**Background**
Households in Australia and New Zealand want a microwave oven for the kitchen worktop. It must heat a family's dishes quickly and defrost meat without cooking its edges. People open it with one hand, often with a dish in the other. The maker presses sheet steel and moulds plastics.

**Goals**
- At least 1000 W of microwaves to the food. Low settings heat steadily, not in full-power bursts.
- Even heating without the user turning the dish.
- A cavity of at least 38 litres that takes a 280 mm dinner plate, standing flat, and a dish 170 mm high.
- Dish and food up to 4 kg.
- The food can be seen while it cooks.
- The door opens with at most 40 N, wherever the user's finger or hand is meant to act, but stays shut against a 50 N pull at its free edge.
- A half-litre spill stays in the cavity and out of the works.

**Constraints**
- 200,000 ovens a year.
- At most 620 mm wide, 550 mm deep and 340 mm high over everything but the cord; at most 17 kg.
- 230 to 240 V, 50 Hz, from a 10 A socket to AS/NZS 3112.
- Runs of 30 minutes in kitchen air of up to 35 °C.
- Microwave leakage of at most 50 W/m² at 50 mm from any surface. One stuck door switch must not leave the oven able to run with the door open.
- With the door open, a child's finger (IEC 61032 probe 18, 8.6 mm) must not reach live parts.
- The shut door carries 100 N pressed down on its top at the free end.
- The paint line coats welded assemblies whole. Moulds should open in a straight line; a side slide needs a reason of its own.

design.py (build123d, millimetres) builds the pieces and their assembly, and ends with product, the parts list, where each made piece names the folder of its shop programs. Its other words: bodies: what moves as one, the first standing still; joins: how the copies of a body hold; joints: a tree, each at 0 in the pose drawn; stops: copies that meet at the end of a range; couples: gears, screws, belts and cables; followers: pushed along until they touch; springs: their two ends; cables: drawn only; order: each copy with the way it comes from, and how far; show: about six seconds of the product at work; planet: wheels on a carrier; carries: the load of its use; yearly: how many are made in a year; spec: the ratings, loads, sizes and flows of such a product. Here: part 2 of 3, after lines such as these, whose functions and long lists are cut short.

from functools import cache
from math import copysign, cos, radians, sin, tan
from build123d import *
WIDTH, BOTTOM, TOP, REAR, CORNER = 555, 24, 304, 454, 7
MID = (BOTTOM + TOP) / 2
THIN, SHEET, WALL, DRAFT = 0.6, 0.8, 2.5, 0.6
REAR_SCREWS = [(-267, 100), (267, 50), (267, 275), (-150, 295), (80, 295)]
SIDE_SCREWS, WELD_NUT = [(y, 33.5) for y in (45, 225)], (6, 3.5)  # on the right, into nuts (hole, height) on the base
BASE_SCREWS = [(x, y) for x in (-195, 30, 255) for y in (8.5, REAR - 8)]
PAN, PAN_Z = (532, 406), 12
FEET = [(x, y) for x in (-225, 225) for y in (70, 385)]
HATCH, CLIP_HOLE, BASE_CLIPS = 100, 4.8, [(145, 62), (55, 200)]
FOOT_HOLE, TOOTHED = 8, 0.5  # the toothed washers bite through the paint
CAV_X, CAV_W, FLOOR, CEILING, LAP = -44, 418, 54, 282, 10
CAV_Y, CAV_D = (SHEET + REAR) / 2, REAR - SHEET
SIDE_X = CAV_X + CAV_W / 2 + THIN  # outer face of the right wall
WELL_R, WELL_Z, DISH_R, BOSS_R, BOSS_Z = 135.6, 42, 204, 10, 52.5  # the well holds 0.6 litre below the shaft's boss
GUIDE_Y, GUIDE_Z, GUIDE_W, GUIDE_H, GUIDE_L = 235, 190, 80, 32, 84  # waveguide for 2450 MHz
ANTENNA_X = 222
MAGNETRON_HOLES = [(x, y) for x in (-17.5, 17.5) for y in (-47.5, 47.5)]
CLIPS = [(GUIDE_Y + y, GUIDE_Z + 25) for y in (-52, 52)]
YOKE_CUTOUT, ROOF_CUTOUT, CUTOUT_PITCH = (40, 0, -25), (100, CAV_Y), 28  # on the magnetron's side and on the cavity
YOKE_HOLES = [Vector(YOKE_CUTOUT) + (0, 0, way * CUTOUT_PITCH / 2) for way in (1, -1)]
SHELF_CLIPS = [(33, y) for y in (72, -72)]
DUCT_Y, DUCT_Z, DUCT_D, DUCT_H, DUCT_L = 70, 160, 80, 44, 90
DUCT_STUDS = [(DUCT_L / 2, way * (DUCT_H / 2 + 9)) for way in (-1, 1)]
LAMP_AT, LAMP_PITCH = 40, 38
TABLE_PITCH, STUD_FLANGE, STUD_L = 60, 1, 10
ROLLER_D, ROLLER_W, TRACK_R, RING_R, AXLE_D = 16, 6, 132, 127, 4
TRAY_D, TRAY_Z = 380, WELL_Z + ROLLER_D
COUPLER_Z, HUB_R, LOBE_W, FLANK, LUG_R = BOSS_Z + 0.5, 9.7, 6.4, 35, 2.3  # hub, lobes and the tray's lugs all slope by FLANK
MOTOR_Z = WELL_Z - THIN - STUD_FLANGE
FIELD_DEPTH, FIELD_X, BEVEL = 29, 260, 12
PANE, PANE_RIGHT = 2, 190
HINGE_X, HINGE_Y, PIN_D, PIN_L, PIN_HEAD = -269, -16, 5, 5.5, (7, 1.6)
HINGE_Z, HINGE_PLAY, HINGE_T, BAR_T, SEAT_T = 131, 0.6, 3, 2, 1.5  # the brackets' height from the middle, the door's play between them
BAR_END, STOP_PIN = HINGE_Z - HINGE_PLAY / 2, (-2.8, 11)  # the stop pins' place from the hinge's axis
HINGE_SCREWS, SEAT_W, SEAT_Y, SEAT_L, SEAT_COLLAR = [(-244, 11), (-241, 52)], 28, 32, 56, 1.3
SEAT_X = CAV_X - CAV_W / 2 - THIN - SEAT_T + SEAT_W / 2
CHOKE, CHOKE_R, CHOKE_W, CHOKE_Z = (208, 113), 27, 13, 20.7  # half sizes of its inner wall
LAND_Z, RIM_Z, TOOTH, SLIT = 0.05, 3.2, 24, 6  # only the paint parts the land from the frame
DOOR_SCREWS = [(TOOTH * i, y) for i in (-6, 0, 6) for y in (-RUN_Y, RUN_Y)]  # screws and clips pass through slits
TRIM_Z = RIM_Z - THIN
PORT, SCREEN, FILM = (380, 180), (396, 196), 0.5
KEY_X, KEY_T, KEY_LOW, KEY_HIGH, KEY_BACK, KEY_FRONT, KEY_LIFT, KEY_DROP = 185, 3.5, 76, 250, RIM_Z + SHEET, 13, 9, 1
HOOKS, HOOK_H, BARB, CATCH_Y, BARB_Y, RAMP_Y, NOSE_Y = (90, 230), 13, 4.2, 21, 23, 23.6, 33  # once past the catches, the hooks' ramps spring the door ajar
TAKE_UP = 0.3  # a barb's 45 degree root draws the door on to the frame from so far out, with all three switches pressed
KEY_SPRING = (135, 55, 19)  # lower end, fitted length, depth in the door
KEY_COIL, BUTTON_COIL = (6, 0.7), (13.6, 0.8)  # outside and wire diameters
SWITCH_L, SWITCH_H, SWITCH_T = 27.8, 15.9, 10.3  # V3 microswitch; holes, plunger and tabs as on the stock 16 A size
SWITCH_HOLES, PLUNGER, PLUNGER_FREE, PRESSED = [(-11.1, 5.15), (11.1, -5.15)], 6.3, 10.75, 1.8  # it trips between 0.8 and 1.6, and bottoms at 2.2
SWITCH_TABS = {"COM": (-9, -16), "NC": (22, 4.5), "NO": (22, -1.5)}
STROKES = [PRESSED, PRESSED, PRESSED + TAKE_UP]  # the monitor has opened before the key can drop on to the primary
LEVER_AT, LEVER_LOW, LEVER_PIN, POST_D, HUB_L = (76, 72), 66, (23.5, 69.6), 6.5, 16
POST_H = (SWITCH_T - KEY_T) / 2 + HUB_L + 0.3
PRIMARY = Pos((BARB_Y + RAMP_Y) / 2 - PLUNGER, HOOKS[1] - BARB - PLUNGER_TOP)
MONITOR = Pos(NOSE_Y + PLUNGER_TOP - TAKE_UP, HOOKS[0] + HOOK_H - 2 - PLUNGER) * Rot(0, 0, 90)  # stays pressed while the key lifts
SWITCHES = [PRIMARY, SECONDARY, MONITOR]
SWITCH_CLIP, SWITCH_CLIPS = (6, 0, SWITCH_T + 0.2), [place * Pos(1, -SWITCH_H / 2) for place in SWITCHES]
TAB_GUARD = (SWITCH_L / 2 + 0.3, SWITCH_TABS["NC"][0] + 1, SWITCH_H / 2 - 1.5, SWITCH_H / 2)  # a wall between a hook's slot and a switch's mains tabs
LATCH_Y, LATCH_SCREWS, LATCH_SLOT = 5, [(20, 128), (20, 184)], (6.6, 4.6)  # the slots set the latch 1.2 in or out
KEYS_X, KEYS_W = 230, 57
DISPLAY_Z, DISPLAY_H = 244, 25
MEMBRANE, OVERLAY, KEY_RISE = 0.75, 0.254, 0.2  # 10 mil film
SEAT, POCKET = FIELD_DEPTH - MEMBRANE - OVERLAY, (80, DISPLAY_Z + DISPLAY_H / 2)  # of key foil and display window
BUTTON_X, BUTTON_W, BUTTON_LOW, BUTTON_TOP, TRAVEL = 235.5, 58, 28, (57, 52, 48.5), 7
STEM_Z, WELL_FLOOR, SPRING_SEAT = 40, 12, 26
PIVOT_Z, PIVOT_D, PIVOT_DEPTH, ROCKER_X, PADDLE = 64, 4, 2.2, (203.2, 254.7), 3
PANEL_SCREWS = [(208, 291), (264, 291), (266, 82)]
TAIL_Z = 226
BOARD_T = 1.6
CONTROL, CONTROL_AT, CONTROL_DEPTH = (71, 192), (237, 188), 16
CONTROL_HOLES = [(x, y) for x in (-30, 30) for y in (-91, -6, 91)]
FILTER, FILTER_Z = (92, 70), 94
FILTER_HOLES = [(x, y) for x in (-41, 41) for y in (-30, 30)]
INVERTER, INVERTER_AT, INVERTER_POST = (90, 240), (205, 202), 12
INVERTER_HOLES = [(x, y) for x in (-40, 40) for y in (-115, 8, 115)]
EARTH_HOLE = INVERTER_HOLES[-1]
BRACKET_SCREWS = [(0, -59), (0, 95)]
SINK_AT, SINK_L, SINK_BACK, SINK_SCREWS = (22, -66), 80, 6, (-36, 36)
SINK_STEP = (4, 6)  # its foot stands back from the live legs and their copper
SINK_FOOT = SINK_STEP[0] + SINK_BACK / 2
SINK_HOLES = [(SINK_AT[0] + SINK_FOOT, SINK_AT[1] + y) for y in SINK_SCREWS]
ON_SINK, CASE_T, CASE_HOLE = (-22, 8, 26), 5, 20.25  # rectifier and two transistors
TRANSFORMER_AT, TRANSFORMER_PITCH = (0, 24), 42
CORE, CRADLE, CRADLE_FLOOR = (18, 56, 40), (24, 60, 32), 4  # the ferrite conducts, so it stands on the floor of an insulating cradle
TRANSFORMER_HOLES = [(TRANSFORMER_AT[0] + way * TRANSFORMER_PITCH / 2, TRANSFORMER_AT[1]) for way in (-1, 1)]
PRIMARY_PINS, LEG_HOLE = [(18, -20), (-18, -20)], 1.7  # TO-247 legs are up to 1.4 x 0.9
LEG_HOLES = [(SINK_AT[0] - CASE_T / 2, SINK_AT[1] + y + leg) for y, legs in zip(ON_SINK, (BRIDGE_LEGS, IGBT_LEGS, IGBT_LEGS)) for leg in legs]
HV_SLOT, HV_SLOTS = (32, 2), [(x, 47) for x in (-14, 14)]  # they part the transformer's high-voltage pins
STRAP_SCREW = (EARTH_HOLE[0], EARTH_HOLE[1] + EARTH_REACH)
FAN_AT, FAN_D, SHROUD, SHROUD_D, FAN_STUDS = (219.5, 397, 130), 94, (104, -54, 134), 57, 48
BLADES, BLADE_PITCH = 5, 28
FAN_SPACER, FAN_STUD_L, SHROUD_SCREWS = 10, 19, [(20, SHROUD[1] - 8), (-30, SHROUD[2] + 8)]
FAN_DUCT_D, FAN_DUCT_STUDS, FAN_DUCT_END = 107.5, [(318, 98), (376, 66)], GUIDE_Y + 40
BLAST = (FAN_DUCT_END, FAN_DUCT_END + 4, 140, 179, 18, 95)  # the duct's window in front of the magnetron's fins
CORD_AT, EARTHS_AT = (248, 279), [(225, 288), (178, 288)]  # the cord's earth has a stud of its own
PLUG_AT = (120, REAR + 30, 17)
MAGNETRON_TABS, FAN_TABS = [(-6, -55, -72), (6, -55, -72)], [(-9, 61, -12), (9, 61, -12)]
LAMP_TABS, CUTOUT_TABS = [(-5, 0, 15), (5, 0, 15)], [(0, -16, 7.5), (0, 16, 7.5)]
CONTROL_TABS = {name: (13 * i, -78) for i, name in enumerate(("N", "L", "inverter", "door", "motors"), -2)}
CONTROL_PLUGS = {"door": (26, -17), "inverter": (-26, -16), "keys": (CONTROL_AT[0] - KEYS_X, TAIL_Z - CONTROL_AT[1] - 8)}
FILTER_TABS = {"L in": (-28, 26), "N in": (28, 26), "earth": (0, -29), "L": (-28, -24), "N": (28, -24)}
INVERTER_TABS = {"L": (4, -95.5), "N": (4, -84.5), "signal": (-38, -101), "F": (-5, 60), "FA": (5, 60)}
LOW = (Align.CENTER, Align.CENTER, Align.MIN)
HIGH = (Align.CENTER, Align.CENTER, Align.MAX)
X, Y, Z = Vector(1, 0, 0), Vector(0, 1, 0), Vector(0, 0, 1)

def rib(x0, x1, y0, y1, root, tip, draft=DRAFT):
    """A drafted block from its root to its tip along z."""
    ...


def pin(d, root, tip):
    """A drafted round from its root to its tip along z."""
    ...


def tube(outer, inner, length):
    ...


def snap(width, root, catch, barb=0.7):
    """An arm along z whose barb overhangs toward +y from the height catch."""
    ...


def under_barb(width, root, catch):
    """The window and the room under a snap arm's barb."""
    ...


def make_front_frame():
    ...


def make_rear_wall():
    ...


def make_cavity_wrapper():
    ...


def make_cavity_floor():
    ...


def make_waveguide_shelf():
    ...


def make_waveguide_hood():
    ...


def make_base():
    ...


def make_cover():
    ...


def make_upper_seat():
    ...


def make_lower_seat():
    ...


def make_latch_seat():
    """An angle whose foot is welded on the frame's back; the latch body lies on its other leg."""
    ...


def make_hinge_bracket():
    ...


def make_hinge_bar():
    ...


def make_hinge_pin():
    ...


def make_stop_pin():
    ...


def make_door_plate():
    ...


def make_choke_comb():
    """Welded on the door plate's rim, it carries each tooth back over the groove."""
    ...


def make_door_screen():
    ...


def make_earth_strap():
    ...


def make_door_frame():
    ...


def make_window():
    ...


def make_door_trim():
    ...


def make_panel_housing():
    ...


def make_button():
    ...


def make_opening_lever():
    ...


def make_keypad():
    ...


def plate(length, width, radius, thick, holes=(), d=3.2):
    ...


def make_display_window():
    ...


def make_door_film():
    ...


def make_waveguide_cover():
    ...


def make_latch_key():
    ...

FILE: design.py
def make_latch_body():
    front, high, back = LATCH_Y, SWITCH_T + 1, CATCH_Y + TAKE_UP
    with BuildPart() as body:
        with BuildSketch():
            Polygon((front, 60), (24, 42), (62, 42), (85, 63), (85, 81), (58, 118), (30, 138), (30, 190), (40, 200), (40, 236), (front, 236))
        extrude(amount=-WALL)
        for z in HOOKS:  # catches with a lead-in
            with BuildSketch():
                Polygon((12, z - BARB - 0.8), (back, z - BARB - 0.8), (back, z - TAKE_UP), (back - 0.5, z - TAKE_UP), (12, z - BARB + 0.2))
            extrude(amount=high, taper=DRAFT)
        add(rib(front, front + WALL, HOOKS[0] + 25, HOOKS[1] - 52, 0, high))
        with BuildSketch():
            with Locations(*LATCH_SCREWS):
                SlotOverall(*LATCH_SLOT)
        extrude(amount=-WALL, mode=Mode.SUBTRACT)
        with Locations(*[place * Pos(at) for place in SWITCHES for at in SWITCH_HOLES]):
            add(pin(3, 0, 7))
        with Locations(*SWITCH_CLIPS):
            add(snap(*SWITCH_CLIP, barb=0.5))
            add(under_barb(*SWITCH_CLIP), mode=Mode.SUBTRACT)
        with Locations(PRIMARY, MONITOR):
            add(rib(*TAB_GUARD, 0, high))
        with Locations(LEVER_AT):
            add(pin(POST_D + 3, 0, (SWITCH_T - KEY_T) / 2 - 0.2))
            add(pin(POST_D, 0, POST_H))
            add(pin(2.4, POST_H, POST_H - 10), mode=Mode.SUBTRACT)
            add(pin(2.8, -WALL, POST_H - 12), mode=Mode.SUBTRACT)
        add(rib(57, 60, LEVER_LOW - 4, LEVER_LOW - 0.1, 0, 8))  # stops the lever before the switches bottom
    return body.part


def make_latch_lever():
    pad, top, side_pin = BARB_Y - 0.4, KEY_T / 2, Vector(LEVER_PIN) - Vector(LEVER_AT)
    with BuildPart() as lever:
        with BuildSketch():
            with Locations((-LEVER_AT[0], -LEVER_AT[1])):
                Polygon((pad, LEVER_PIN[1]), (pad + 4, LEVER_LOW), (LEVER_AT[0], LEVER_LOW), (LEVER_AT[0], LEVER_LOW + 6), (pad + 9, LEVER_LOW + 6),
                        (pad + 5, HOOKS[0] - BARB), (pad, HOOKS[0] - BARB))
                with Locations(LEVER_PIN):
                    Circle(3.6)
            Circle(LEVER_AT[1] - LEVER_LOW)
        extrude(amount=top, both=True)
        add(pin(11, top, HUB_L - top))
        add(rib(side_pin.X, 0, side_pin.Y - WALL / 2, side_pin.Y + WALL / 2, top, HUB_L - top))  # the web keeps the arm from twisting
        add(pin(POST_D + 0.2, -top, HUB_L), mode=Mode.SUBTRACT)
        with Locations(side_pin):
            add(pin(7.2, top, ROCKER_X[0] + 5 - KEY_X))
            add(pin(3.6, ROCKER_X[0] + 5 - KEY_X, top), mode=Mode.SUBTRACT)
    return lever.part


# Cooling
def shroud_box(inset):
    return rib(inset - SHROUD[0] / 2, SHROUD[0] / 2 - inset, SHROUD[1] + inset, SHROUD[2] - inset, -SHROUD_D + 1 - inset, 2 - inset, draft=1)


def lead_notch():
    return rib(-6, 6, SHROUD[2] - 6, SHROUD[2] + 4, -SHROUD_D, 11 - SHROUD_D, draft=3)


def make_fan_shroud():
    back = -SHROUD_D
    with BuildPart() as shroud:
        add(shroud_box(0))
        add(shroud_box(2), mode=Mode.SUBTRACT)
        add(pin(FAN_D + 8.4, 2, 40))
        with Locations((0, 0, 2)):
            Cone(FAN_D / 2 + 1.8, FAN_D / 2 + 2.2, 38, align=LOW, mode=Mode.SUBTRACT)
        with GridLocations(FAN_STUDS, 1, 2, 1):
            add(pin(9, 0, -FAN_SPACER))
            add(rib(-0.8, 0.8, -12.5, 12.5, 0, 1 - FAN_SPACER))
        with GridLocations(1, 25, 1, 2):
            add(rib(1 - SHROUD[0] / 2, SHROUD[0] / 2 - 1, -0.9, 0.9, 0, -FAN_SPACER))  # the bar's edges are ribbed
        with BuildSketch(Plane.XY.offset(-FAN_SPACER)):
            Circle(FAN_D / 2 + 1)
            Rectangle(FAN_D + 4, 28, mode=Mode.SUBTRACT)  # the bar that carries the motor
            Circle(9)
            with GridLocations(FAN_STUDS, 1, 2, 1):
                Circle(2.25)
        extrude(amount=FAN_SPACER + 2.1, mode=Mode.SUBTRACT)
        add(lead_notch(), mode=Mode.SUBTRACT)
        for x, y in SHROUD_SCREWS:
            with Locations((x, y)):
                add(rib(-10, 10, -9, 9, back + 1, back + 3.5))
                add(pin(8.6, back, back + 11))
                add(pin(3.4, back, back + 11), mode=Mode.SUBTRACT)
        with Locations(*[(x, FILTER_Z + y) for x, y in FILTER_HOLES]):
            add(pin(6.4, 2, 10))
            add(pin(2.3, 10, 2), mode=Mode.SUBTRACT)
    return shroud.part


def make_impeller():
    with BuildPart() as blade:
        with BuildSketch():
            Polygon((0, 0), (60, -36), (60, 36))
            Circle(FAN_D / 2, mode=Mode.INTERSECT)
            fillet(vertices().filter_by(lambda v: abs(v.Y) > 9), 10)
        extrude(amount=20, both=True)
        Box(2 * FAN_D, 2 * FAN_D, 1.6, rotation=(BLADE_PITCH, 0, 0), mode=Mode.INTERSECT)
    with BuildPart() as impeller:
        with PolarLocations(0, BLADES):
            add(blade.part)
        for end in (6, -6):
            add(pin(11, 0, end))
            add(pin(5.6, end, end / 2), mode=Mode.SUBTRACT)
        with BuildSketch():
            Circle(2.46)  # on the 5 mm shaft and its flat, between the flat's shoulder and a push-on ring
            with Locations((0, 2)):
                Rectangle(8, 8, align=(Align.CENTER, Align.MIN), mode=Mode.SUBTRACT)
        extrude(amount=3, both=True, mode=Mode.SUBTRACT)
    return impeller.part


def stud_ear():
    with BuildPart() as ear:
        Box(20, 20, 3, align=LOW)
        Cylinder(2.25, 10, mode=Mode.SUBTRACT)
        Cylinder(4.75, 2.2, mode=Mode.SUBTRACT)
    return ear.part


def fan_duct_form(inset):
    """The duct forks behind the fan: the upper branch ends at the magnetron, the lower blows along the inverter."""
    with BuildPart() as form:
        with BuildSketch():
            Polygon((400, 75), (400, 185.5), (350, 185.5), (325, 183), (FAN_DUCT_END, 183), (FAN_DUCT_END, 136), (336, 99), (336, 93), (292, 78), (292, 58), (338, 58), (355, 75))
            offset(amount=-inset, kind=Kind.INTERSECTION)
        extrude(amount=FAN_DUCT_D - inset, taper=1)
    return form.part


def make_fan_duct():
    with BuildPart() as duct:  # the cavity's wall is its fourth side
        add(fan_duct_form(0))
        with Locations(*FAN_DUCT_STUDS):
            add(stud_ear())
        add(fan_duct_form(2), mode=Mode.SUBTRACT)
        add(rib(FAN_AT[1] - 2.5, 410, 40, 200, FAN_DUCT_D + 1, -1, draft=0.1), mode=Mode.SUBTRACT)
        add(rib(280, 300, 40, 90, FAN_DUCT_D + 1, -1, draft=0.1), mode=Mode.SUBTRACT)
        add(rib(*BLAST, draft=0), mode=Mode.SUBTRACT)
    return duct.part


def duct_box(inset):
    return rib(inset, DUCT_L, inset - DUCT_H / 2, DUCT_H / 2 - inset, 0, DUCT_D - inset, draft=1)  # open toward the magnetron


def make_air_guide():
    with BuildPart() as duct:
        add(duct_box(0))
        with Locations(*DUCT_STUDS):
            add(stud_ear())
        add(duct_box(2), mode=Mode.SUBTRACT)
        with Locations((LAMP_AT, 0, DUCT_D)):
            Cylinder(12.5, 6, mode=Mode.SUBTRACT)
            with GridLocations(LAMP_PITCH, 1, 2, 1):
                add(pin(6.4, -1, -9))
                add(pin(2.65, -9, 1), mode=Mode.SUBTRACT)
    return duct.part


# Turntable and feet
def make_coupler():
    low, high = COUPLER_Z - MOTOR_Z, TRAY_Z - 1 - COUPLER_Z
    with BuildPart() as coupler:
        with BuildSketch(Plane.XY.offset(low)):
            Circle(HUB_R)  # centres the tray, and roofs the floor's boss
        extrude(amount=high, taper=FLANK)
        with BuildSketch(Plane.XY.offset(low)):
            with PolarLocations(HUB_R + 3, 6):
                SlotOverall(17, LOBE_W)
        extrude(amount=high, taper=FLANK)
        add(pin(11.6, low, 2.1))
        add(pin(7.4, 0, 7.5), mode=Mode.SUBTRACT)
        with BuildSketch():
            Circle(3.55)  # slips onto the 7 mm shaft and its flat
            with Locations((0, 2.05)):
                Rectangle(8, 8, align=(Align.CENTER, Align.MIN), mode=Mode.SUBTRACT)
        extrude(amount=15, mode=Mode.SUBTRACT)
    return coupler.part


def make_thrust_washer():
    return tube(20, 12, COUPLER_Z - BOSS_Z)


def make_roller_ring():
    end = TRACK_R + ROLLER_W / 2 + 0.25
    with BuildPart() as axle:
        with BuildSketch():
            Polygon((RING_R - 3, 0), (end + 2, 0), (end + 2, 1.6), (end + 0.4, 2.55), (end, 2.55), (end, AXLE_D / 2), (end - ROLLER_W - 0.5, AXLE_D / 2),
                    (end - ROLLER_W - 0.5, 3), (RING_R - 1, 3), (RING_R - 3, 1.5))
        revolve(axis=Axis.X)
        with BuildSketch(Plane.YZ.offset(end)):  # the barb stands out only the way that its halves spring
            Circle(AXLE_D)
            SlotOverall(AXLE_D + 1.2, AXLE_D, mode=Mode.SUBTRACT)
        extrude(amount=2, mode=Mode.SUBTRACT)
        with Locations((end, 0)):
            Box(12, 1.4, 8, mode=Mode.SUBTRACT)  # the split end springs through the roller
    with BuildPart() as ring:
        Cylinder(RING_R, 3)
        Cylinder(RING_R - 8, 3, mode=Mode.SUBTRACT)
        with PolarLocations(0, 3):
            add(axle.part)
    return ring.part


def make_roller():
    with BuildPart() as roller:
        Cylinder(ROLLER_D / 2, ROLLER_W)
        fillet(roller.edges().filter_by(GeomType.CIRCLE), 0.8)
        Cylinder(AXLE_D / 2 + 0.2, ROLLER_W, mode=Mode.SUBTRACT)
        with BuildSketch(Plane.XY.offset(1), Plane.YX.offset(1)):
            Circle(6)
            Circle(4, mode=Mode.SUBTRACT)
        extrude(amount=2, mode=Mode.SUBTRACT)
    return roller.part

def make_foot():
    neck = FOOT_HOLE / 2
    with BuildPart() as foot:
        with BuildSketch():
            Polygon((0, 0), (8.5, 0), (10, PAN_Z), (neck, PAN_Z), (neck, PAN_Z + SHEET), (neck + 0.8, PAN_Z + SHEET), (neck + 0.8, PAN_Z + 2), (2.5, PAN_Z + 6), (0, PAN_Z + 6))
        revolve(axis=Axis.Y)
    return foot.part


# Boards and their carriers
def make_inverter_bracket():
    x, y = (size / 2 + 2.5 for size in INVERTER)
    with BuildPart() as bracket:
        add(rib(-x, x, -y, y, 0, 9))
        add(rib(2 - x, x - 2, 2 - y, y - 2, 9, 2), mode=Mode.SUBTRACT)
        with Locations(*INVERTER_HOLES):
            add(pin(6.4, 2, INVERTER_POST))
            add(pin(2.3, INVERTER_POST, 2), mode=Mode.SUBTRACT)
        with Locations(*BRACKET_SCREWS):
            add(pin(8.6, 2, 10.5))
            add(pin(3.4, 0, 9.2), mode=Mode.SUBTRACT)
    return bracket.part


def make_control_board():
    return plate(*CONTROL, 2, BOARD_T, CONTROL_HOLES)


def make_filter_board():
    return plate(*FILTER, 2, BOARD_T, FILTER_HOLES)

def make_inverter_board():
    with BuildPart() as board:
        add(plate(*INVERTER, 2, BOARD_T, INVERTER_HOLES + SINK_HOLES + TRANSFORMER_HOLES))
        with BuildSketch():
            with Locations(*HV_SLOTS):
                SlotOverall(*HV_SLOT, rotation=90)
            with Locations(*LEG_HOLES, *[Vector(TRANSFORMER_AT) + at for at in PRIMARY_PINS]):
                Circle(LEG_HOLE / 2)
        extrude(amount=BOARD_T, mode=Mode.SUBTRACT)
    return board.part


def make_heat_sink():
    with BuildPart() as sink:
        with BuildSketch(Plane.XZ):
            Rectangle(SINK_BACK, 66, align=Align.MIN)
            Rectangle(SINK_STEP[0] + SINK_BACK, 15, align=Align.MIN)
            Rectangle(*SINK_STEP, align=Align.MIN, mode=Mode.SUBTRACT)
            with Locations(*[(0, z) for z in range(8, 65, 7)]):
                Rectangle(40, 1.5, align=Align.MIN)
        extrude(amount=SINK_L / 2, both=True)
        with Locations(*[(SINK_FOOT, y) for y in SINK_SCREWS]):
            Cylinder(1.2, 10, align=LOW, mode=Mode.SUBTRACT)
        with Locations(*[(0, y, CASE_HOLE) for y in ON_SINK]):
            Cylinder(1.2, 3 * SINK_BACK, rotation=(0, 90, 0), mode=Mode.SUBTRACT)
    return sink.part


def make_key_spring():
    return tube(KEY_COIL[0], KEY_COIL[0] - 2 * KEY_COIL[1], KEY_SPRING[1])


def make_button_spring():
    return tube(BUTTON_COIL[0], BUTTON_COIL[0] - 2 * BUTTON_COIL[1], SPRING_SEAT - WELL_FLOOR)


# Bought parts
def screw(d, length):
    with BuildPart() as fastener:
        Cylinder(0.95 * d, 0.78 * d, align=LOW)
        fillet(fastener.edges().group_by(Axis.Z)[-1], 0.4 * d)
        with Locations((0, 0, 0.78 * d)):
            for turn in (0, 90):
                Box(d, 0.22 * d, 0.9 * d, rotation=(0, 0, turn), mode=Mode.SUBTRACT)
        Cylinder(d / 2, length, align=HIGH)
        chamfer(fastener.edges().group_by(Axis.Z)[0], 0.12 * d)
    return fastener.part


def hex_nut(flats, height, collar, root, tip):
    with BuildPart() as nut:
        with BuildSketch():
            RegularPolygon(flats / 2, 6, major_radius=False)
        extrude(amount=height)
        add(pin(collar, root, tip))
        Hole(2)
    return nut.part


def make_weld_stud():
    with BuildPart() as stud:
        Cylinder(4.5, STUD_FLANGE, align=LOW)
        Cylinder(2, STUD_L, align=LOW)
    return stud.part


def make_push_clip():
    with BuildPart() as clip:
        with BuildSketch(Plane.XZ):
            Polygon((0, 1.5), (4.25, 1.2), (4.25, 0), (2.95, 0), (2.95, -1.6), (3.3, -2.2), (2.4, -7), (1.9, -7), (1.9, 0), (0, 0))
        revolve(axis=Axis.Z)
        with PolarLocations(0, 2, angular_range=180):
            Box(8, 1.1, 6.2, align=HIGH, mode=Mode.SUBTRACT)
    return clip.part


def make_wire_clip():
    with BuildPart() as clip:
        with BuildSketch(Plane.XZ):
            Polygon((0, 0), (2.35, 0), (2.35, -SHEET), (2.8, -1.3), (1.5, -6), (0, -6))
        revolve(axis=Axis.Z)
        Box(1.4, 8, 6, align=HIGH, mode=Mode.SUBTRACT)
        with BuildSketch(Plane.XZ):
            with Locations((0, 9)):
                RectangleRounded(18, 18, 3)
                RectangleRounded(15, 15, 1.5, mode=Mode.SUBTRACT)
        extrude(amount=2.5, both=True)
    return clip.part


def make_switch():
    with BuildPart() as body:
        with BuildSketch():
            RectangleRounded(SWITCH_L, SWITCH_H, 1)
            with Locations(*SWITCH_HOLES):
                Circle(1.55, mode=Mode.SUBTRACT)
        extrude(amount=SWITCH_T)
        with Locations((0, 0, SWITCH_T / 2)):
            with Locations((PLUNGER, SWITCH_H / 2)):
                Cylinder(1.7, 12, rotation=(90, 0, 0), mode=Mode.SUBTRACT)
            with Locations(SWITCH_TABS["COM"]):
                Box(0.5, 9, 4.8, align=(Align.CENTER, Align.MIN, Align.CENTER))
            with Locations(SWITCH_TABS["NC"], SWITCH_TABS["NO"]):
                Box(9, 0.5, 4.8, align=(Align.MAX, Align.CENTER, Align.CENTER))
    return body.part


def make_plunger():
    with BuildPart() as plunger:
        with Locations((PLUNGER, PLUNGER_FREE - 3, SWITCH_T / 2)):
            Cylinder(1.6, 6, rotation=(90, 0, 0))
        fillet(plunger.edges().group_by(Axis.Y)[-1], 1)
    return plunger.part


def make_magnetron():
    with BuildPart() as magnetron:
        with Locations((0, 0, -3)):
            Box(80, 74, 50, align=HIGH)
        with Locations(*[(0, 0, -8 - 7 * i) for i in range(6)]):
            Box(76, 74, 5.8, align=HIGH, mode=Mode.SUBTRACT)  # air passes between the fins
        with Locations(*YOKE_HOLES):
            Cylinder(1.5, 6, rotation=(0, 90, 0), mode=Mode.SUBTRACT)
        Cylinder(22, 53, align=HIGH)
        Box(50, 108, 3, align=HIGH)
        with Locations(*MAGNETRON_HOLES):
            Cylinder(2, 8, mode=Mode.SUBTRACT)
        Cylinder(9, 3, align=LOW)
        Cylinder(7, 28, align=LOW)  # antenna
        with Locations((0, 0, -53)):
            Box(70, 70, 36, align=HIGH)  # filter box
        with Locations((0, -41, -72)):
            Box(30, 12, 16)
        with Locations(*[(x, y + 4, z) for x, y, z in MAGNETRON_TABS]):
            Box(0.8, 8, 6.3)
    return magnetron.part


def make_fan_motor():
    with BuildPart() as motor:
        with Locations((0, 10, -8)):
            Box(61, 64, 12)
        with Locations((0, 36, -8)):
            Box(35, 34, 34)  # coil
        with Locations((0, 0, -8)):
            Box(59, 13, 16)
            Box(36, 13, 30)
            Cylinder(8, 44)
            Cylinder(2.54, 50, mode=Mode.SUBTRACT)
        with GridLocations(FAN_STUDS, 1, 2, 1):
            Cylinder(2, FAN_STUD_L, align=LOW)
        with Locations(*FAN_TABS):
            Box(6.3, 8, 0.8, align=(Align.CENTER, Align.MAX, Align.CENTER))
    return motor.part


def make_fan_shaft():
    with BuildPart() as shaft:
        with Locations((0, 0, 48)):
            Cylinder(2.5, 80, align=HIGH)
            with Locations((0, 4)):
                Box(5, 4, 12, align=HIGH, mode=Mode.SUBTRACT)
    return shaft.part


def make_table_motor():
    with BuildPart() as motor:
        Cylinder(24.5, 19, align=HIGH)
        with BuildSketch():
            SlotOverall(69, 9, rotation=90)
            with GridLocations(1, TABLE_PITCH, 1, 2):
                Circle(2.1, mode=Mode.SUBTRACT)
        extrude(amount=-1)
        Cylinder(6, 1.5, align=LOW)
        Cylinder(3.55, 16, mode=Mode.SUBTRACT)
        with Locations((24, 0, -12)):
            Box(9, 14, 10)  # lead outlet
    return motor.part


def make_table_shaft():
    with BuildPart() as shaft:
        with Locations((0, 0, 15)):
            Cylinder(3.5, 22.5, align=HIGH)
            with Locations((0, 5.5)):
                Box(7, 7, 10, align=HIGH, mode=Mode.SUBTRACT)
    return shaft.part


def make_tray():
    r, high = TRAY_D / 2, TRAY_Z - COUPLER_Z
    with BuildPart() as tray:
        with BuildSketch(Plane.XZ):
            Polygon((0, 0), (r - 28, 0), (r - 10, 11), (r, 11), (r, 15), (r - 12, 15), (r - 30, 4), (0, 4))
            fillet(vertices().filter_by(lambda v: v.X > 1), 1.5)
        revolve(axis=Axis.Z)
        with PolarLocations(HUB_R + LUG_R + 1, 3, start_angle=30):
            Cone(LUG_R, LUG_R + high * tan(radians(FLANK)), high, align=HIGH)  # lugs between the coupler's lobes, with 1 of play
        fillet(tray.edges().group_by(Axis.Z)[0], 4)
    return tray.part


def make_lamp():
    with BuildPart() as lamp:
        with Locations((0, 0, -46)):
            Cylinder(10, 46, align=LOW)
        fillet(lamp.edges().group_by(Axis.Z)[0], 8)
        add(plate(LAMP_PITCH + 9, 28, 8, 2, [(-LAMP_PITCH / 2, 0), (LAMP_PITCH / 2, 0)]))
        Cylinder(11, 7, align=LOW)
        with Locations(*LAMP_TABS):
            Box(0.8, 4.8, 8, align=HIGH)
    return lamp.part


def make_cutout(hole, proud):
    """Its sensing cap stands proud of its flange by so much."""
    with BuildPart() as cutout:
        add(plate(CUTOUT_PITCH + 9, 18, 7, 0.6, [(-CUTOUT_PITCH / 2, 0), (CUTOUT_PITCH / 2, 0)], hole))
        with Locations((0, 0, 10)):
            Cylinder(7.5, 10 + proud, align=HIGH)
        with Locations((0, 0, CUTOUT_TABS[1][2])):
            Box(6.3, 2 * CUTOUT_TABS[1][1], 0.8)
    return cutout.part


def make_transformer():
    with BuildPart() as transformer:
        Box(52, 48, CRADLE_FLOOR, align=LOW)
        Box(*CRADLE, align=LOW)  # PBT, in one with the base: closed under the core and round both its ends
        with Locations((0, 0, CRADLE_FLOOR + CORE[2] / 2)):
            Cylinder(19, 42, rotation=(90, 0, 0))
            Box(*CORE)  # ferrite core
        with GridLocations(TRANSFORMER_PITCH, 1, 2, 1):
            Cylinder(3.5, 10, align=LOW)
            Cylinder(1.2, 9, align=LOW, mode=Mode.SUBTRACT)
    return transformer.part


def power_case(width, height):
    """An upright power semiconductor whose insulated back lies on x = 0."""
    with BuildPart() as case:
        with Locations((-CASE_T / 2, 0, CASE_HOLE + 6)):
            Box(CASE_T, width, height, align=HIGH)
            Box(0.6, width - 4, CASE_HOLE + 6, align=HIGH)  # its row of legs
        with Locations((0, 0, CASE_HOLE)):
            Cylinder(1.75, 3 * CASE_T, rotation=(0, 90, 0), mode=Mode.SUBTRACT)
    return case.part


def make_cord_bush():
    with BuildPart() as bush:
        with BuildSketch(Plane.XZ):
            Polygon((3.6, 6.6), (7.85, 6.6), (7.85, 0), (6.25, 0), (6.25, -SHEET), (6.85, -2.5), (5.4, -9.9), (3.6, -9.9))
        revolve(axis=Axis.Z)
        with Locations((0, 9.6), (0, -9.6)):
            Box(16, 8, 10, align=HIGH, mode=Mode.SUBTRACT)
    return bush.part


def make_ring_terminal():
    with BuildPart() as terminal:
        with BuildSketch():
            Circle(4.25)
            Rectangle(9, 3.4, align=(Align.MIN, Align.CENTER))
            Circle(2.15, mode=Mode.SUBTRACT)
        extrude(amount=0.8)
        with Locations((13, 0, 2)):
            Cylinder(2.45, 10.5, rotation=(0, 90, 0))
    return terminal.part


def make_plug():
    with BuildPart() as plug:
        with BuildSketch(Plane.XZ):
            Polygon((0, 0), (17, 0), (17, -14), (7, -28), (5, -44), (0, -44))
        revolve(axis=Axis.Z)
        with Locations((10.3, 0)):  # AS/NZS 3112: the earth pin, and an inverted V of active and neutral
            Box(6.35, 1.6, 20, align=LOW)
        with PolarLocations(7.9, 2, 120, 240):
            Box(1.6, 6.35, 17, align=LOW)
    return plug.part


# Places
FACE, SIDE, DOWN, BACK = Plane.XZ.location, Plane.YZ.location, Rot(180, 0, 0), Rot(-90, 0, 0)
CAVITY, TABLE = Pos(CAV_X, CAV_Y, FLOOR), Pos(CAV_X, CAV_Y, MOTOR_Z)
GUIDE, ROOF = Pos(ANTENNA_X, GUIDE_Y, GUIDE_Z), Pos(*ROOF_CUTOUT, CEILING + THIN) * Rot(0, 0, 90)
YOKE, ROOF_STUDS = GUIDE * Pos(YOKE_CUTOUT) * Rot(0, 90, 0), [ROOF * Pos(way * CUTOUT_PITCH / 2, 0) for way in (1, -1)]
WIRE_CLIPS = [GUIDE * Pos(*at, SHEET) for at in SHELF_CLIPS] + [Pos(*at, PAN_Z + SHEET) * Rot(0, 0, 90) for at in BASE_CLIPS]
DOOR, WALL_PLACE = Pos(CAV_X, 0, MID) * FACE, Pos(0, REAR + SHEET, 0) * FACE
LATCH = Pos(KEY_X - SWITCH_T / 2, 0, 0) * SIDE
DUCT = Pos(SIDE_X, DUCT_Y, DUCT_Z) * SIDE
LAMP = DUCT * Pos(LAMP_AT, 0, DUCT_D)
FAN = Pos(FAN_AT) * FACE
RING = Pos(CAV_X, CAV_Y, WELL_Z + ROLLER_D / 2)
ROLLERS = [RING * Rot(0, 0, 120 * i) * Pos(TRACK_R, 0, 0) * Rot(0, 90, 0) for i in range(3)]
BRACKET = Pos(*INVERTER_AT, PAN_Z + SHEET)
ON_INVERTER = BRACKET * Pos(0, 0, INVERTER_POST + BOARD_T)
SINK = ON_INVERTER * Pos(SINK_AT)
ON_FILTER = FAN * Pos(0, FILTER_Z, 10 + BOARD_T)
ON_CONTROL = Plane((CONTROL_AT[0], BOARD_T - CONTROL_DEPTH, CONTROL_AT[1]), x_dir=-X, z_dir=Y).location
UNDER = Pos(0, 0, -BOARD_T)
EARTHS = [WALL_PLACE * Pos(*at, SHEET) for at in EARTHS_AT]
FAN_DUCT = Pos(SIDE_X, 0, 0) * SIDE
EARS = [DUCT * Pos(at) for at in DUCT_STUDS] + [FAN_DUCT * Pos(at) for at in FAN_DUCT_STUDS]
HINGE = Pos(HINGE_X, HINGE_Y, MID - HINGE_PLAY / 2)
COVER_SCREWS = [Pos(x, REAR + SHEET + THIN, z) * BACK for x, z in REAR_SCREWS]
SIDE_SEATS = [Pos(WIDTH / 2, y, z) * SIDE for y, z in SIDE_SCREWS]
LATCH_SEATS = [LATCH * Pos(at) for at in LATCH_SCREWS]
MAGNETRON_SEATS = [GUIDE * Pos(*at, 2 * SHEET) for at in MAGNETRON_HOLES]
TABLE_STUDS = [TABLE * Pos(0, way * TABLE_PITCH / 2, STUD_FLANGE) * DOWN for way in (1, -1)]

if __name__ == "__main__":
    sheet_screw, short_screw, board_screw, long_screw, machine_screw = screw(4.2, 9.5), screw(3, 5), screw(2.9, 9.5), screw(3.5, 9.5), screw(4, 6)
    door_screw, bracket, hinge_pin, foot, roller = screw(2.9, 8), make_hinge_bracket(), make_hinge_pin(), make_foot(), make_roller()
    switch, plunger, stud, nut, clip = make_switch(), make_plunger(), make_weld_stud(), hex_nut(7, 3.2, 6.6, 3.2, 5), make_push_clip()
    case_screw, transistor, stop_pin, terminal = screw(2.9, 13), power_case(16, 21), make_stop_pin(), make_ring_terminal()
    toothed, weld_nut, wire_clip = tube(8, 4.3, TOOTHED), hex_nut(9, WELD_NUT[1], 5.95, 0, -0.6), make_wire_clip()
    assembly = Compound(children=[
        FACE * make_front_frame(),  # Front frame-1
        WALL_PLACE * make_rear_wall(),  # Rear wall-1
        CAVITY * make_cavity_wrapper(),  # Cavity wrapper-1
        CAVITY * make_cavity_floor(),  # Cavity floor-1
        GUIDE * make_waveguide_shelf(),  # Waveguide shelf-1
        GUIDE * Pos(0, 0, SHEET) * make_waveguide_hood(),  # Waveguide hood-1
        Pos(0, CAV_Y, 0) * make_base(),  # Base-1
        Location() * make_cover(),  # Cover-1
        *[Pos(at) * FACE * foot for at in FEET],  # Foot
        *[Pos(x, y, BOTTOM + THIN) * DOWN * sheet_screw for x, y in BASE_SCREWS],  # Base screw
        *[place * Pos(0, 0, TOOTHED) * sheet_screw for place in COVER_SCREWS],  # Cover screw
        *[place * Pos(0, 0, TOOTHED) * machine_screw for place in SIDE_SEATS],  # Side screw
        *[place * Pos(0, 0, -THIN - SHEET) * DOWN * weld_nut for place in SIDE_SEATS],  # Weld nut
        Pos(SEAT_X, SEAT_Y, MID + HINGE_Z) * make_upper_seat(),  # Upper seat-1
        Pos(SEAT_X, SEAT_Y, MID - HINGE_Z) * make_lower_seat(),  # Lower seat-1
        *[Pos(HINGE_X, HINGE_Y, z) * bracket for z in (MID + HINGE_Z, MID - HINGE_Z - HINGE_T)],  # Hinge bracket
        *[Pos(x, y, MID) * way * Pos(0, 0, HINGE_Z + HINGE_T) * sheet_screw for way in (Rot(), DOWN) for x, y in HINGE_SCREWS],  # Hinge screw
        FACE * make_door_frame(),  # Door frame-1
        FACE * Pos(0, 0, FIELD_DEPTH - PANE) * make_window(),  # Window-1
        DOOR * make_door_plate(),  # Door plate-1
        DOOR * Pos(0, 0, TRIM_Z) * make_choke_comb(),  # Choke comb-1
        DOOR * Pos(0, 0, LAND_Z + SHEET) * make_door_screen(),  # Door screen-1
        DOOR * Pos(0, 0, LAND_Z + SHEET - FILM) * make_door_film(),  # Door film-1
        DOOR * make_door_trim(),  # Door trim-1
        HINGE * Pos(0, -HINGE_Y) * FACE * make_hinge_bar(),  # Hinge bar-1
        *[HINGE * way * Pos(0, 0, BAR_END - BAR_T) * hinge_pin for way in (Rot(), DOWN)],  # Hinge pin
        *[HINGE * Pos(STOP_PIN) * way * Pos(0, 0, BAR_END) * stop_pin for way in (Rot(), DOWN)],  # Stop pin
        *[DOOR * Pos(*at, CHOKE_Z) * DOWN * door_screw for at in DOOR_SCREWS],  # Door screw
        Pos(KEY_X, 0, 0) * SIDE * make_latch_key(),  # Latch key-1
        Pos(KEY_X, -KEY_SPRING[2], KEY_SPRING[0]) * make_key_spring(),  # Key spring-1
        LATCH * make_latch_body(),  # Latch body-1
        Pos(KEY_X, *LEVER_AT) * SIDE * make_latch_lever(),  # Latch lever-1
        LATCH * Pos(*LEVER_AT, POST_H) * tube(9, 3.2, 0.8),  # Lever washer-1
        LATCH * Pos(*LEVER_AT, POST_H + 0.8) * board_screw,  # Lever screw-1
        *[LATCH * place * switch for place in SWITCHES],  # Switch
        *[LATCH * place * Pos(0, -stroke) * plunger for place, stroke in zip(SWITCHES, STROKES)],  # Plunger
        LATCH * make_latch_seat(),  # Latch seat-1
        *[place * Pos(0, 0, TOOTHED) * sheet_screw for place in LATCH_SEATS],  # Latch screw

        FACE * make_panel_housing(),  # Panel housing-1
        FACE * Pos(KEYS_X, (POCKET[0] + TAIL_Z) / 2, SEAT) * plate(KEYS_W, TAIL_Z - POCKET[0], 1, MEMBRANE),  # Key foil-1
        FACE * Pos(0, 0, SEAT + MEMBRANE) * make_keypad(),  # Keypad-1
        FACE * Pos(KEYS_X, DISPLAY_Z, SEAT) * make_display_window(),  # Display window-1
        FACE * make_button(),  # Button-1
        FACE * Pos(BUTTON_X, STEM_Z, WELL_FLOOR) * make_button_spring(),  # Button spring-1
        FACE * Pos(BUTTON_X, PIVOT_Z, PIVOT_DEPTH) * make_opening_lever(),  # Opening lever-1

        ON_CONTROL * UNDER * make_control_board(),  # Control board-1
        *[ON_CONTROL * Pos(at) * board_screw for at in CONTROL_HOLES],  # Board screw
        *[Pos(x, SHEET, z) * BACK * long_screw for x, z in PANEL_SCREWS],  # Panel screw
        GUIDE * make_magnetron(),  # Magnetron-1
        *[place * Pos(0, 0, TOOTHED) * machine_screw for place in MAGNETRON_SEATS],  # Magnetron screw
        YOKE * make_cutout(3.4, 0),  # Thermal cutout-1
        ROOF * Pos(0, 0, STUD_FLANGE) * make_cutout(4.4, STUD_FLANGE),  # Cavity cutout-1
        *[place * wire_clip for place in WIRE_CLIPS],  # Wire clip
        *[YOKE * Pos(way * CUTOUT_PITCH / 2, 0, 0.6) * short_screw for way in (1, -1)],  # Cutout screw
        Pos(SIDE_X - THIN - 1, GUIDE_Y, GUIDE_Z + GUIDE_H / 2) * SIDE * make_waveguide_cover(),  # Waveguide cover-1
        *[Pos(SIDE_X - THIN - 1, y, z) * SIDE * DOWN * clip for y, z in CLIPS],  # Push clip
        DUCT * make_air_guide(),  # Air guide-1
        LAMP * make_lamp(),  # Lamp-1
        *[LAMP * Pos(way * LAMP_PITCH / 2, 0, 2) * board_screw for way in (1, -1)],  # Lamp screw
        *[place * stud for place in TABLE_STUDS + EARS + EARTHS + ROOF_STUDS],  # Weld stud
        *[place * Pos(0, 0, STUD_FLANGE + 1) * nut for place in TABLE_STUDS],  # Nut
        *[place * Pos(0, 0, 3) * nut for place in EARS],  # Nut
        *[place * Pos(0, 0, STUD_FLANGE + 0.8 + TOOTHED) * nut for place in EARTHS],  # Nut
        *[FAN * Pos(way * FAN_STUDS / 2, 0, 2) * nut for way in (1, -1)],  # Nut
        *[place * Pos(0, 0, STUD_FLANGE + 0.6) * nut for place in ROOF_STUDS],  # Nut
        TABLE * make_table_motor(),  # Turntable motor-1
        TABLE * make_table_shaft(),  # Turntable shaft-1
        Pos(CAV_X, CAV_Y, BOSS_Z) * make_thrust_washer(),  # Thrust washer-1
        TABLE * make_coupler(),  # Coupler-1
        RING * make_roller_ring(),  # Roller ring-1
        *[place * roller for place in ROLLERS],  # Roller
        Pos(CAV_X, CAV_Y, TRAY_Z) * make_tray(),  # Glass tray-1
        FAN * make_fan_shroud(),  # Fan shroud-1
        FAN * Pos(0, 0, -FAN_SPACER) * make_fan_motor(),  # Fan motor-1
        FAN * Pos(0, 0, -FAN_SPACER) * make_fan_shaft(),  # Fan shaft-1
        FAN * Pos(0, 0, 29) * make_impeller(),  # Impeller-1
        FAN * Pos(0, 0, 35) * tube(11.5, 4.96, 1.3),  # Shaft ring-1
        FAN_DUCT * make_fan_duct(),  # Fan duct-1
        *[FAN * Pos(*at, -SHROUD_D - SHEET) * DOWN * sheet_screw for at in SHROUD_SCREWS],  # Shroud screw
        ON_FILTER * UNDER * make_filter_board(),  # Filter board-1
        *[ON_FILTER * Pos(at) * door_screw for at in FILTER_HOLES],  # Filter screw
        BRACKET * make_inverter_bracket(),  # Inverter bracket-1
        ON_INVERTER * UNDER * make_inverter_board(),  # Inverter board-1
        SINK * make_heat_sink(),  # Heat sink-1
        SINK * Pos(0, ON_SINK[0]) * power_case(30, 20),  # Rectifier-1
        *[SINK * Pos(0, y) * transistor for y in ON_SINK[1:]],  # Transistor
        *[SINK * Pos(-CASE_T, y, CASE_HOLE) * SIDE * DOWN * case_screw for y in ON_SINK],  # Transistor screw
        *[ON_INVERTER * UNDER * Pos(at) * DOWN * board_screw for at in SINK_HOLES],  # Sink screw
        ON_INVERTER * Pos(TRANSFORMER_AT) * make_transformer(),  # Transformer-1
        *[ON_INVERTER * UNDER * Pos(at) * DOWN * door_screw for at in TRANSFORMER_HOLES],  # Transformer screw
        BRACKET * Pos(EARTH_HOLE) * make_earth_strap(),  # Earth strap-1
        *[ON_INVERTER * Pos(*at, SHEET * (at == EARTH_HOLE)) * board_screw for at in INVERTER_HOLES],  # Inverter screw
        *[BRACKET * Pos(*at, -SHEET) * DOWN * sheet_screw for at in BRACKET_SCREWS + [STRAP_SCREW]],  # Bracket screw
        WALL_PLACE * Pos(CORD_AT) * DOWN * make_cord_bush(),  # Cord bush-1
        *[place * Pos(0, 0, STUD_FLANGE) * Rot(0, 0, 180) * terminal for place in EARTHS],  # Earth terminal
        *[place * Pos(0, 0, STUD_FLANGE + 0.8) * toothed for place in EARTHS],  # Toothed washer
        *[place * toothed for place in MAGNETRON_SEATS + LATCH_SEATS + COVER_SCREWS + SIDE_SEATS],  # Toothed washer
        Pos(PLUG_AT) * Rot(0, -90, 0) * make_plug(),  # Plug-1
    ])


# The product
def at(place, *point):
    return list((place * Pos(*point)).position)


def way(place, direction):
    return list(Vector(at(place, *direction)) - place.position)


def copies(name, count, first=1):
    return [f"{name}-{i}" for i in range(first, first + count)]


def made(name, material, finish, **more):
    return {name: {"folder": name.lower().replace(" ", "_"), "material": material, "finish": finish, **more}}


def bought(names, what, material=None, finish=None, grams=None, **more):
    given = {"bought": what, "material": material, "finish": finish, "grams": grams, **more}
    return {name: {key: value for key, value in given.items() if value} for name in names.split(", ")}


def put(names, direction=None, travel=40):
    names = [names] if isinstance(names, str) else names
    return {"put": names, "from": list(direction), "travel": travel} if direction else {"put": names}


def group(name, *steps):
    return {"group": name, "steps": list(steps)}


def hinge(name, on, point, axis, **more):
    return {"name": name, "type": "hinge", "on": on, "moves": name, "at": list(point), "axis": list(axis), **more}


def slide(name, on, point, axis, travel):
    return {"name": name, "type": "slide", "on": on, "moves": name, "at": list(point), "axis": list(axis), "range": travel}


def thread(male, x, y, z0, z1):
    return {"male": male, "d": 4, "pitch": 0.7, "from": [x, y, z0], "to": [x, y, z1]}


def tip(place, point, out, reach=10):
    """A terminal, and the point at which its lead starts to bend."""
    start = Vector(at(place, *point))
    return [start, start + Vector(way(place, out)) * reach]


def wire(colour, d, start, *way_points):
    """A lead from one terminal's tip past some points to another."""
    *between, end = way_points
    points = [Vector(p) for p in (*start, *between, *end[::-1])]
    ways = [(b - a).normalized() for a, b in zip(points[:1] + points, points[1:] + points[-1:])]
    return {"d": d, "finish": f"{colour} plastic", "through": [["frame", list(p), list(w)] for p, w in zip(points, ways)]}


DC01, S355, POM, WHITE, PAINT = "steel DC01", "structural steel S355", "acetal (POM)", "#ececea plastic", "#d8d8d4 paint"
INTERLOCKS = ["primary", "secondary", "monitor"]

# Terminals, and the ways of the harness under the cover's top and side
filter_, control, inverter = ({name: tip(place, (*point, 6), Z, 14) for name, point in tabs.items()} for place, tabs in (
    (ON_FILTER, FILTER_TABS), (ON_CONTROL, CONTROL_TABS), (ON_INVERTER, INVERTER_TABS)))
primary, secondary, monitor = ({name: tip(LATCH * place, (*point, SWITCH_T / 2), Z) for name, point in SWITCH_TABS.items()} for place in SWITCHES)
door_plug = [tip(ON_CONTROL * Pos(CONTROL_PLUGS["door"]), (x, 0, 6), (x / 4, 0, 1), 16) for x in (1.25, -1.25)]
signal_plug = tip(ON_CONTROL, (*CONTROL_PLUGS["inverter"], 6), Z, 16)
yoke, roof = ([tip(place, point, way * Y) for way, point in zip((-1, 1), CUTOUT_TABS)] for place in (YOKE, ROOF * Pos(0, 0, STUD_FLANGE)))
lamp = [tip(LAMP, point, Z, 5) for point in LAMP_TABS]
fan, magnetron = [tip(FAN * Pos(0, 0, -FAN_SPACER), point, Y, 14) for point in FAN_TABS], [tip(GUIDE, point, -Y) for point in MAGNETRON_TABS]
table = [tip(TABLE, (28.5, y, -12), X) for y in (-3, 3)]
cord, lugs = tip(WALL_PLACE, (*CORD_AT, 14), Z, 6), [tip(place, (-18, 0, 3), -X, 6) for place in EARTHS]
rear_clip, front_clip, side_clip, floor_clip = ([[at(place, x, y, z) for y in (8, -8)] for z in (5, 12) for x in (5, 2, -1)] for place in WIRE_CLIPS)  # six lanes through each
to_fan = [[*front_clip[i][::-1], *rear_clip[i][::-1], (250 + x, 378, 270), (232 + x, 430, 273), *[at(FAN, x, SHROUD[2] + up, 6 - SHROUD_D) for up in (5, -10)]] for i, x in ((4, -2), (3, 2))]
product = {
    "name": "Countertop inverter microwave oven",
    "yearly": 200000,
    "pieces": {
        **made("Front frame", DC01, PAINT), **made("Rear wall", DC01, PAINT), **made("Cavity wrapper", DC01, PAINT), **made("Cavity floor", DC01, PAINT),
        **made("Waveguide shelf", DC01, PAINT), **made("Waveguide hood", DC01, PAINT), **made("Cover", DC01, "#6a6a6c paint"),
        **made("Base", "galvanised steel DX51D", "zinc steel"), **made("Earth strap", DC01, "tin"), **made("Hinge bracket", S355, "zinc steel"),
        **made("Upper seat", DC01, PAINT), **made("Lower seat", DC01, PAINT), **made("Latch seat", DC01, PAINT),
        **made("Door plate", DC01, "black paint"), **made("Choke comb", DC01, "black paint"), **made("Door screen", DC01, "black paint"), **made("Hinge bar", S355, "black paint"),
        **made("Hinge pin", "cold-heading steel C10C", "steel"), **made("Stop pin", "cold-heading steel C10C", "black paint"),
        **made("Door frame", "ABS", WHITE), **made("Panel housing", "ABS V0", WHITE), **made("Button", "ABS", WHITE), **made("Door trim", "PP", "dark grey plastic"),
        **made("Window", "PC", "clear"), **made("Door film", "PET", "clear"), **made("Display window", "PC", "black plastic"), **made("Keypad", "PET", "#e2e2e0 plastic", flexible=True),
        **made("Latch key", POM, "black plastic"), **made("Latch lever", "PA6-GF30", "white plastic"), **made("Opening lever", "PA6-GF30", "white plastic"),
        **made("Latch body", "PA6-GF30 V0", "beige plastic"), **made("Key spring", "spring steel", "steel"), **made("Button spring", "spring steel", "steel"),
        **made("Fan shroud", "PP V0", "white plastic"), **made("Fan duct", "PP V0", "white plastic"), **made("Impeller", "PP", "white plastic"), **made("Air guide", "PBT-GF30 V0", "grey plastic"),
        **made("Waveguide cover", "PP", "#c9c3b4 plastic"), **made("Thrust washer", "PP", "white plastic"), **made("Coupler", "PPS-GF40", "beige plastic"),
        **made("Roller ring", "PP", "beige plastic"), **made("Roller", "PPS-GF40", "beige plastic"), **made("Foot", "rubber EPDM", "black rubber"),
        **made("Inverter bracket", "PP V0", "white plastic"), **made("Heat sink", "aluminium 6063-T6", "aluminium"),
        **made("Control board", "FR4", "green"), **made("Filter board", "FR4", "green"), **made("Inverter board", "FR4", "green"),
        **bought("Base screw, Cover screw, Hinge screw, Latch screw, Shroud screw, Bracket screw", "TAPPING 4.2x9.5"),
        **bought("Panel screw", "TAPPING 3.5x9.5"),
        **bought("Transistor screw", "TAPPING 2.9x13"),
        **bought("Board screw, Lever screw, Lamp screw, Sink screw, Inverter screw", "TAPPING 2.9x9.5"),
        **bought("Door screw, Filter screw, Transformer screw", "TAPPING 2.9x8"),
        **bought("Cutout screw", "ISO7045 M3x5"),
        **bought("Magnetron screw, Side screw", "ISO7045 M4x6"),
        **bought("Nut", "ISO10511 M4"),
        **bought("Weld nut", "hexagon weld nut DIN 929 M4", "mild steel S235", "steel", 1.5, threads=[thread(False, 0, 0, -0.6, WELD_NUT[1])]),
        **bought("Shaft ring", "push-on retaining clip for a 5 mm shaft, 11.5 x 1.3", "spring steel", "blackened steel", 0.2),
        **bought("Lever washer", "large washer ISO7093 M3, 9 x 0.8", "steel", "zinc steel", 0.4),
        **bought("Toothed washer", "toothed lock washer DIN 6797 A, M4", "spring steel", "zinc steel", 0.1),
        **bought("Weld stud", "projection weld stud M4 x 10 with a 9 mm head, steel 4.8", "mild steel S235", "copper plated steel", 1.4, threads=[thread(True, 0, 0, STUD_FLANGE, STUD_L)]),
        **bought("Push clip", "polypropylene push clip for a 6 mm hole, grip 1.6", "PP", "white plastic", 0.2),
        **bought("Wire clip", "push-mount wire saddle clip, nylon, for a 4.8 mm hole in 0.8 mm sheet", "pa6", "white plastic", 0.6),
        **bought("Switch", "snap-action microswitch V3, plunger, 16 A 250 V, tabs 4.8", "pbt", "black plastic", 6),
        **bought("Plunger", "snap-action microswitch V3, plunger, 16 A 250 V, tabs 4.8", "pbt", "red plastic", 0.1),
        **bought("Key foil", "membrane switch matrix 7 x 4, self-adhesive, with tail", "PET", "white plastic", 6),
        **bought("Magnetron", "magnetron 2450 MHz, 1200 W output, air cooled", "steel", "zinc steel", 900,
                 threads=[thread(False, x, y, 0, -3) for x, y in MAGNETRON_HOLES] + [{"male": False, "d": 3, "pitch": 0.5, "from": list(p), "to": list(p - 2 * X)} for p in YOKE_HOLES]),
        **bought("Transformer", "ferrite high-voltage transformer for a magnetron inverter, ratio 1:20, primary 100 uH, leakage 20 uH, with filament winding, core raised 4 mm in a closed PBT cradle, tested at 10 kV", "ferrite", "#8a5a2b plastic", 330),
        **bought("Rectifier", "bridge rectifier 20 A 800 V, flat GBJ case 30 x 20", "epoxy", "black plastic", 7),
        **bought("Transistor", "high-speed trench IGBT 650 V 60 A, gate charge 100 nC at most, with freewheeling diode, insulated TO-247 case", "epoxy", "black plastic", 6),
        **bought("Thermal cutout", "magnetron thermal cut-out 105 C, 16 A 250 V, with screw flange", "phenolic", "black plastic", 6),
        **bought("Cavity cutout", "oven cavity thermal cut-out 120 C, 16 A 250 V, with screw flange", "phenolic", "black plastic", 6),
        **bought("Lamp", "microwave oven lamp 240 V 20 W with flanged base and tabs", "glass", "clear glass", 18),
        **bought("Turntable motor", "microwave turntable motor 230 V, 5 rpm, 0.3 N m, 4 W input, 7 mm plastic shaft with flat", "zinc steel", "zinc steel", 87),
        **bought("Turntable shaft", "microwave turntable motor 230 V, 5 rpm, 0.3 N m, 4 W input, 7 mm plastic shaft with flat", "PPS", "beige plastic", 1.2),
        **bought("Fan motor", "microwave fan motor 230 V, 20 W, 2500 rpm, shaded pole, 5 mm shaft with flat", "electrical steel", "grey steel", 500, threads=[thread(True, s * FAN_STUDS / 2, 0, 0, FAN_STUD_L) for s in (1, -1)]),
        **bought("Fan shaft", "microwave fan motor 230 V, 20 W, 2500 rpm, shaded pole, 5 mm shaft with flat", "steel", "steel", 12),
        **bought("Glass tray", "pressed glass turntable tray 380 mm", "glass", "clear glass", 1100),
        **bought("Cord bush", "snap-in cord grip for a 7.2 mm cord, 0.8 mm panel", "pa6", "black plastic", 1.6),
        **bought("Earth terminal", "earth ring lug M4 for 1 mm2 wire", "copper, tinned", "tin", 0.8),
        **bought("Plug", "mains plug AS/NZS 3112, 10 A, moulded on cord 3 x 1 mm2", "PVC", "grey plastic", 40),
    },
    "bodies": {
        "frame": ["Front frame-1"],
        "door": ["Door frame-1", "Window-1", "Door plate-1", "Choke comb-1", "Door screen-1", "Door film-1", "Door trim-1", "Hinge bar-1", "Key spring-1", *copies("Hinge pin", 2), *copies("Stop pin", 2), *copies("Door screw", 6)],
        "key": ["Latch key-1"], "button": ["Button-1"], "opening lever": ["Opening lever-1"], "latch lever": ["Latch lever-1"],
        **{name: [f"Plunger-{i}"] for i, name in enumerate(INTERLOCKS, 1)},
        "turntable": ["Turntable shaft-1", "Coupler-1"], "tray": ["Glass tray-1"], "ring": ["Roller ring-1"],
        **{f"roller {i}": [f"Roller-{i}"] for i in (1, 2, 3)},
        "fan": ["Fan shaft-1", "Impeller-1", "Shaft ring-1"],
    },
    "joins": [
        *[[a, b, "weld"] for a in ("Cavity wrapper-1", "Cavity floor-1") for b in ("Front frame-1", "Rear wall-1")],
        *[["Cavity wrapper-1", a, "weld"] for a in ("Cavity floor-1", "Waveguide shelf-1", "Waveguide hood-1", "Upper seat-1", *copies("Weld stud", 4, 3), *copies("Weld stud", 2, 9))],
        ["Waveguide hood-1", "Waveguide shelf-1", "weld"], *[[a, "Rear wall-1", "weld"] for a in copies("Weld stud", 2, 7)],
        *[[a, "Cavity floor-1", "weld"] for a in ("Lower seat-1", *copies("Weld stud", 2))], ["Latch seat-1", "Front frame-1", "weld"], *[[a, "Base-1", "weld"] for a in copies("Weld nut", 2)],
        *[[a, "Door plate-1", "weld"] for a in ("Choke comb-1", "Door screen-1", "Hinge bar-1")],
        *[[a, "Hinge bar-1", "weld"] for a in copies("Hinge pin", 2) + copies("Stop pin", 2)],
        ["Window-1", "Door frame-1", "glue"], ["Door film-1", "Door screen-1", "glue"], ["Door trim-1", "Door plate-1", "snap"],
        *[[a, "Panel housing-1", "glue"] for a in ("Key foil-1", "Keypad-1", "Display window-1")],
        *[[a, "Latch body-1", "snap"] for a in copies("Switch", 3)],
        *[[a, "Base-1", "snap"] for a in copies("Foot", 4) + copies("Wire clip", 2, 3)], *[[a, "Waveguide shelf-1", "snap"] for a in copies("Wire clip", 2)],
        *[[a, b, "snap"] for a in copies("Push clip", 2) for b in ("Cavity wrapper-1", "Waveguide cover-1")],  # the clips snap into the wall, and their heads hold the cover
        ["Cord bush-1", "Rear wall-1", "snap"], *[[a, "Inverter board-1", "solder"] for a in ("Transformer-1", "Rectifier-1", "Earth strap-1", *copies("Transistor", 2))],
        ["Coupler-1", "Turntable shaft-1", "rests"], ["Impeller-1", "Fan shaft-1", "press"], ["Shaft ring-1", "Fan shaft-1", "clamp"],
        ["Button-1", "Panel housing-1", "snap"], *[[a, "Roller ring-1", "snap"] for a in copies("Roller", 3)],
    ],
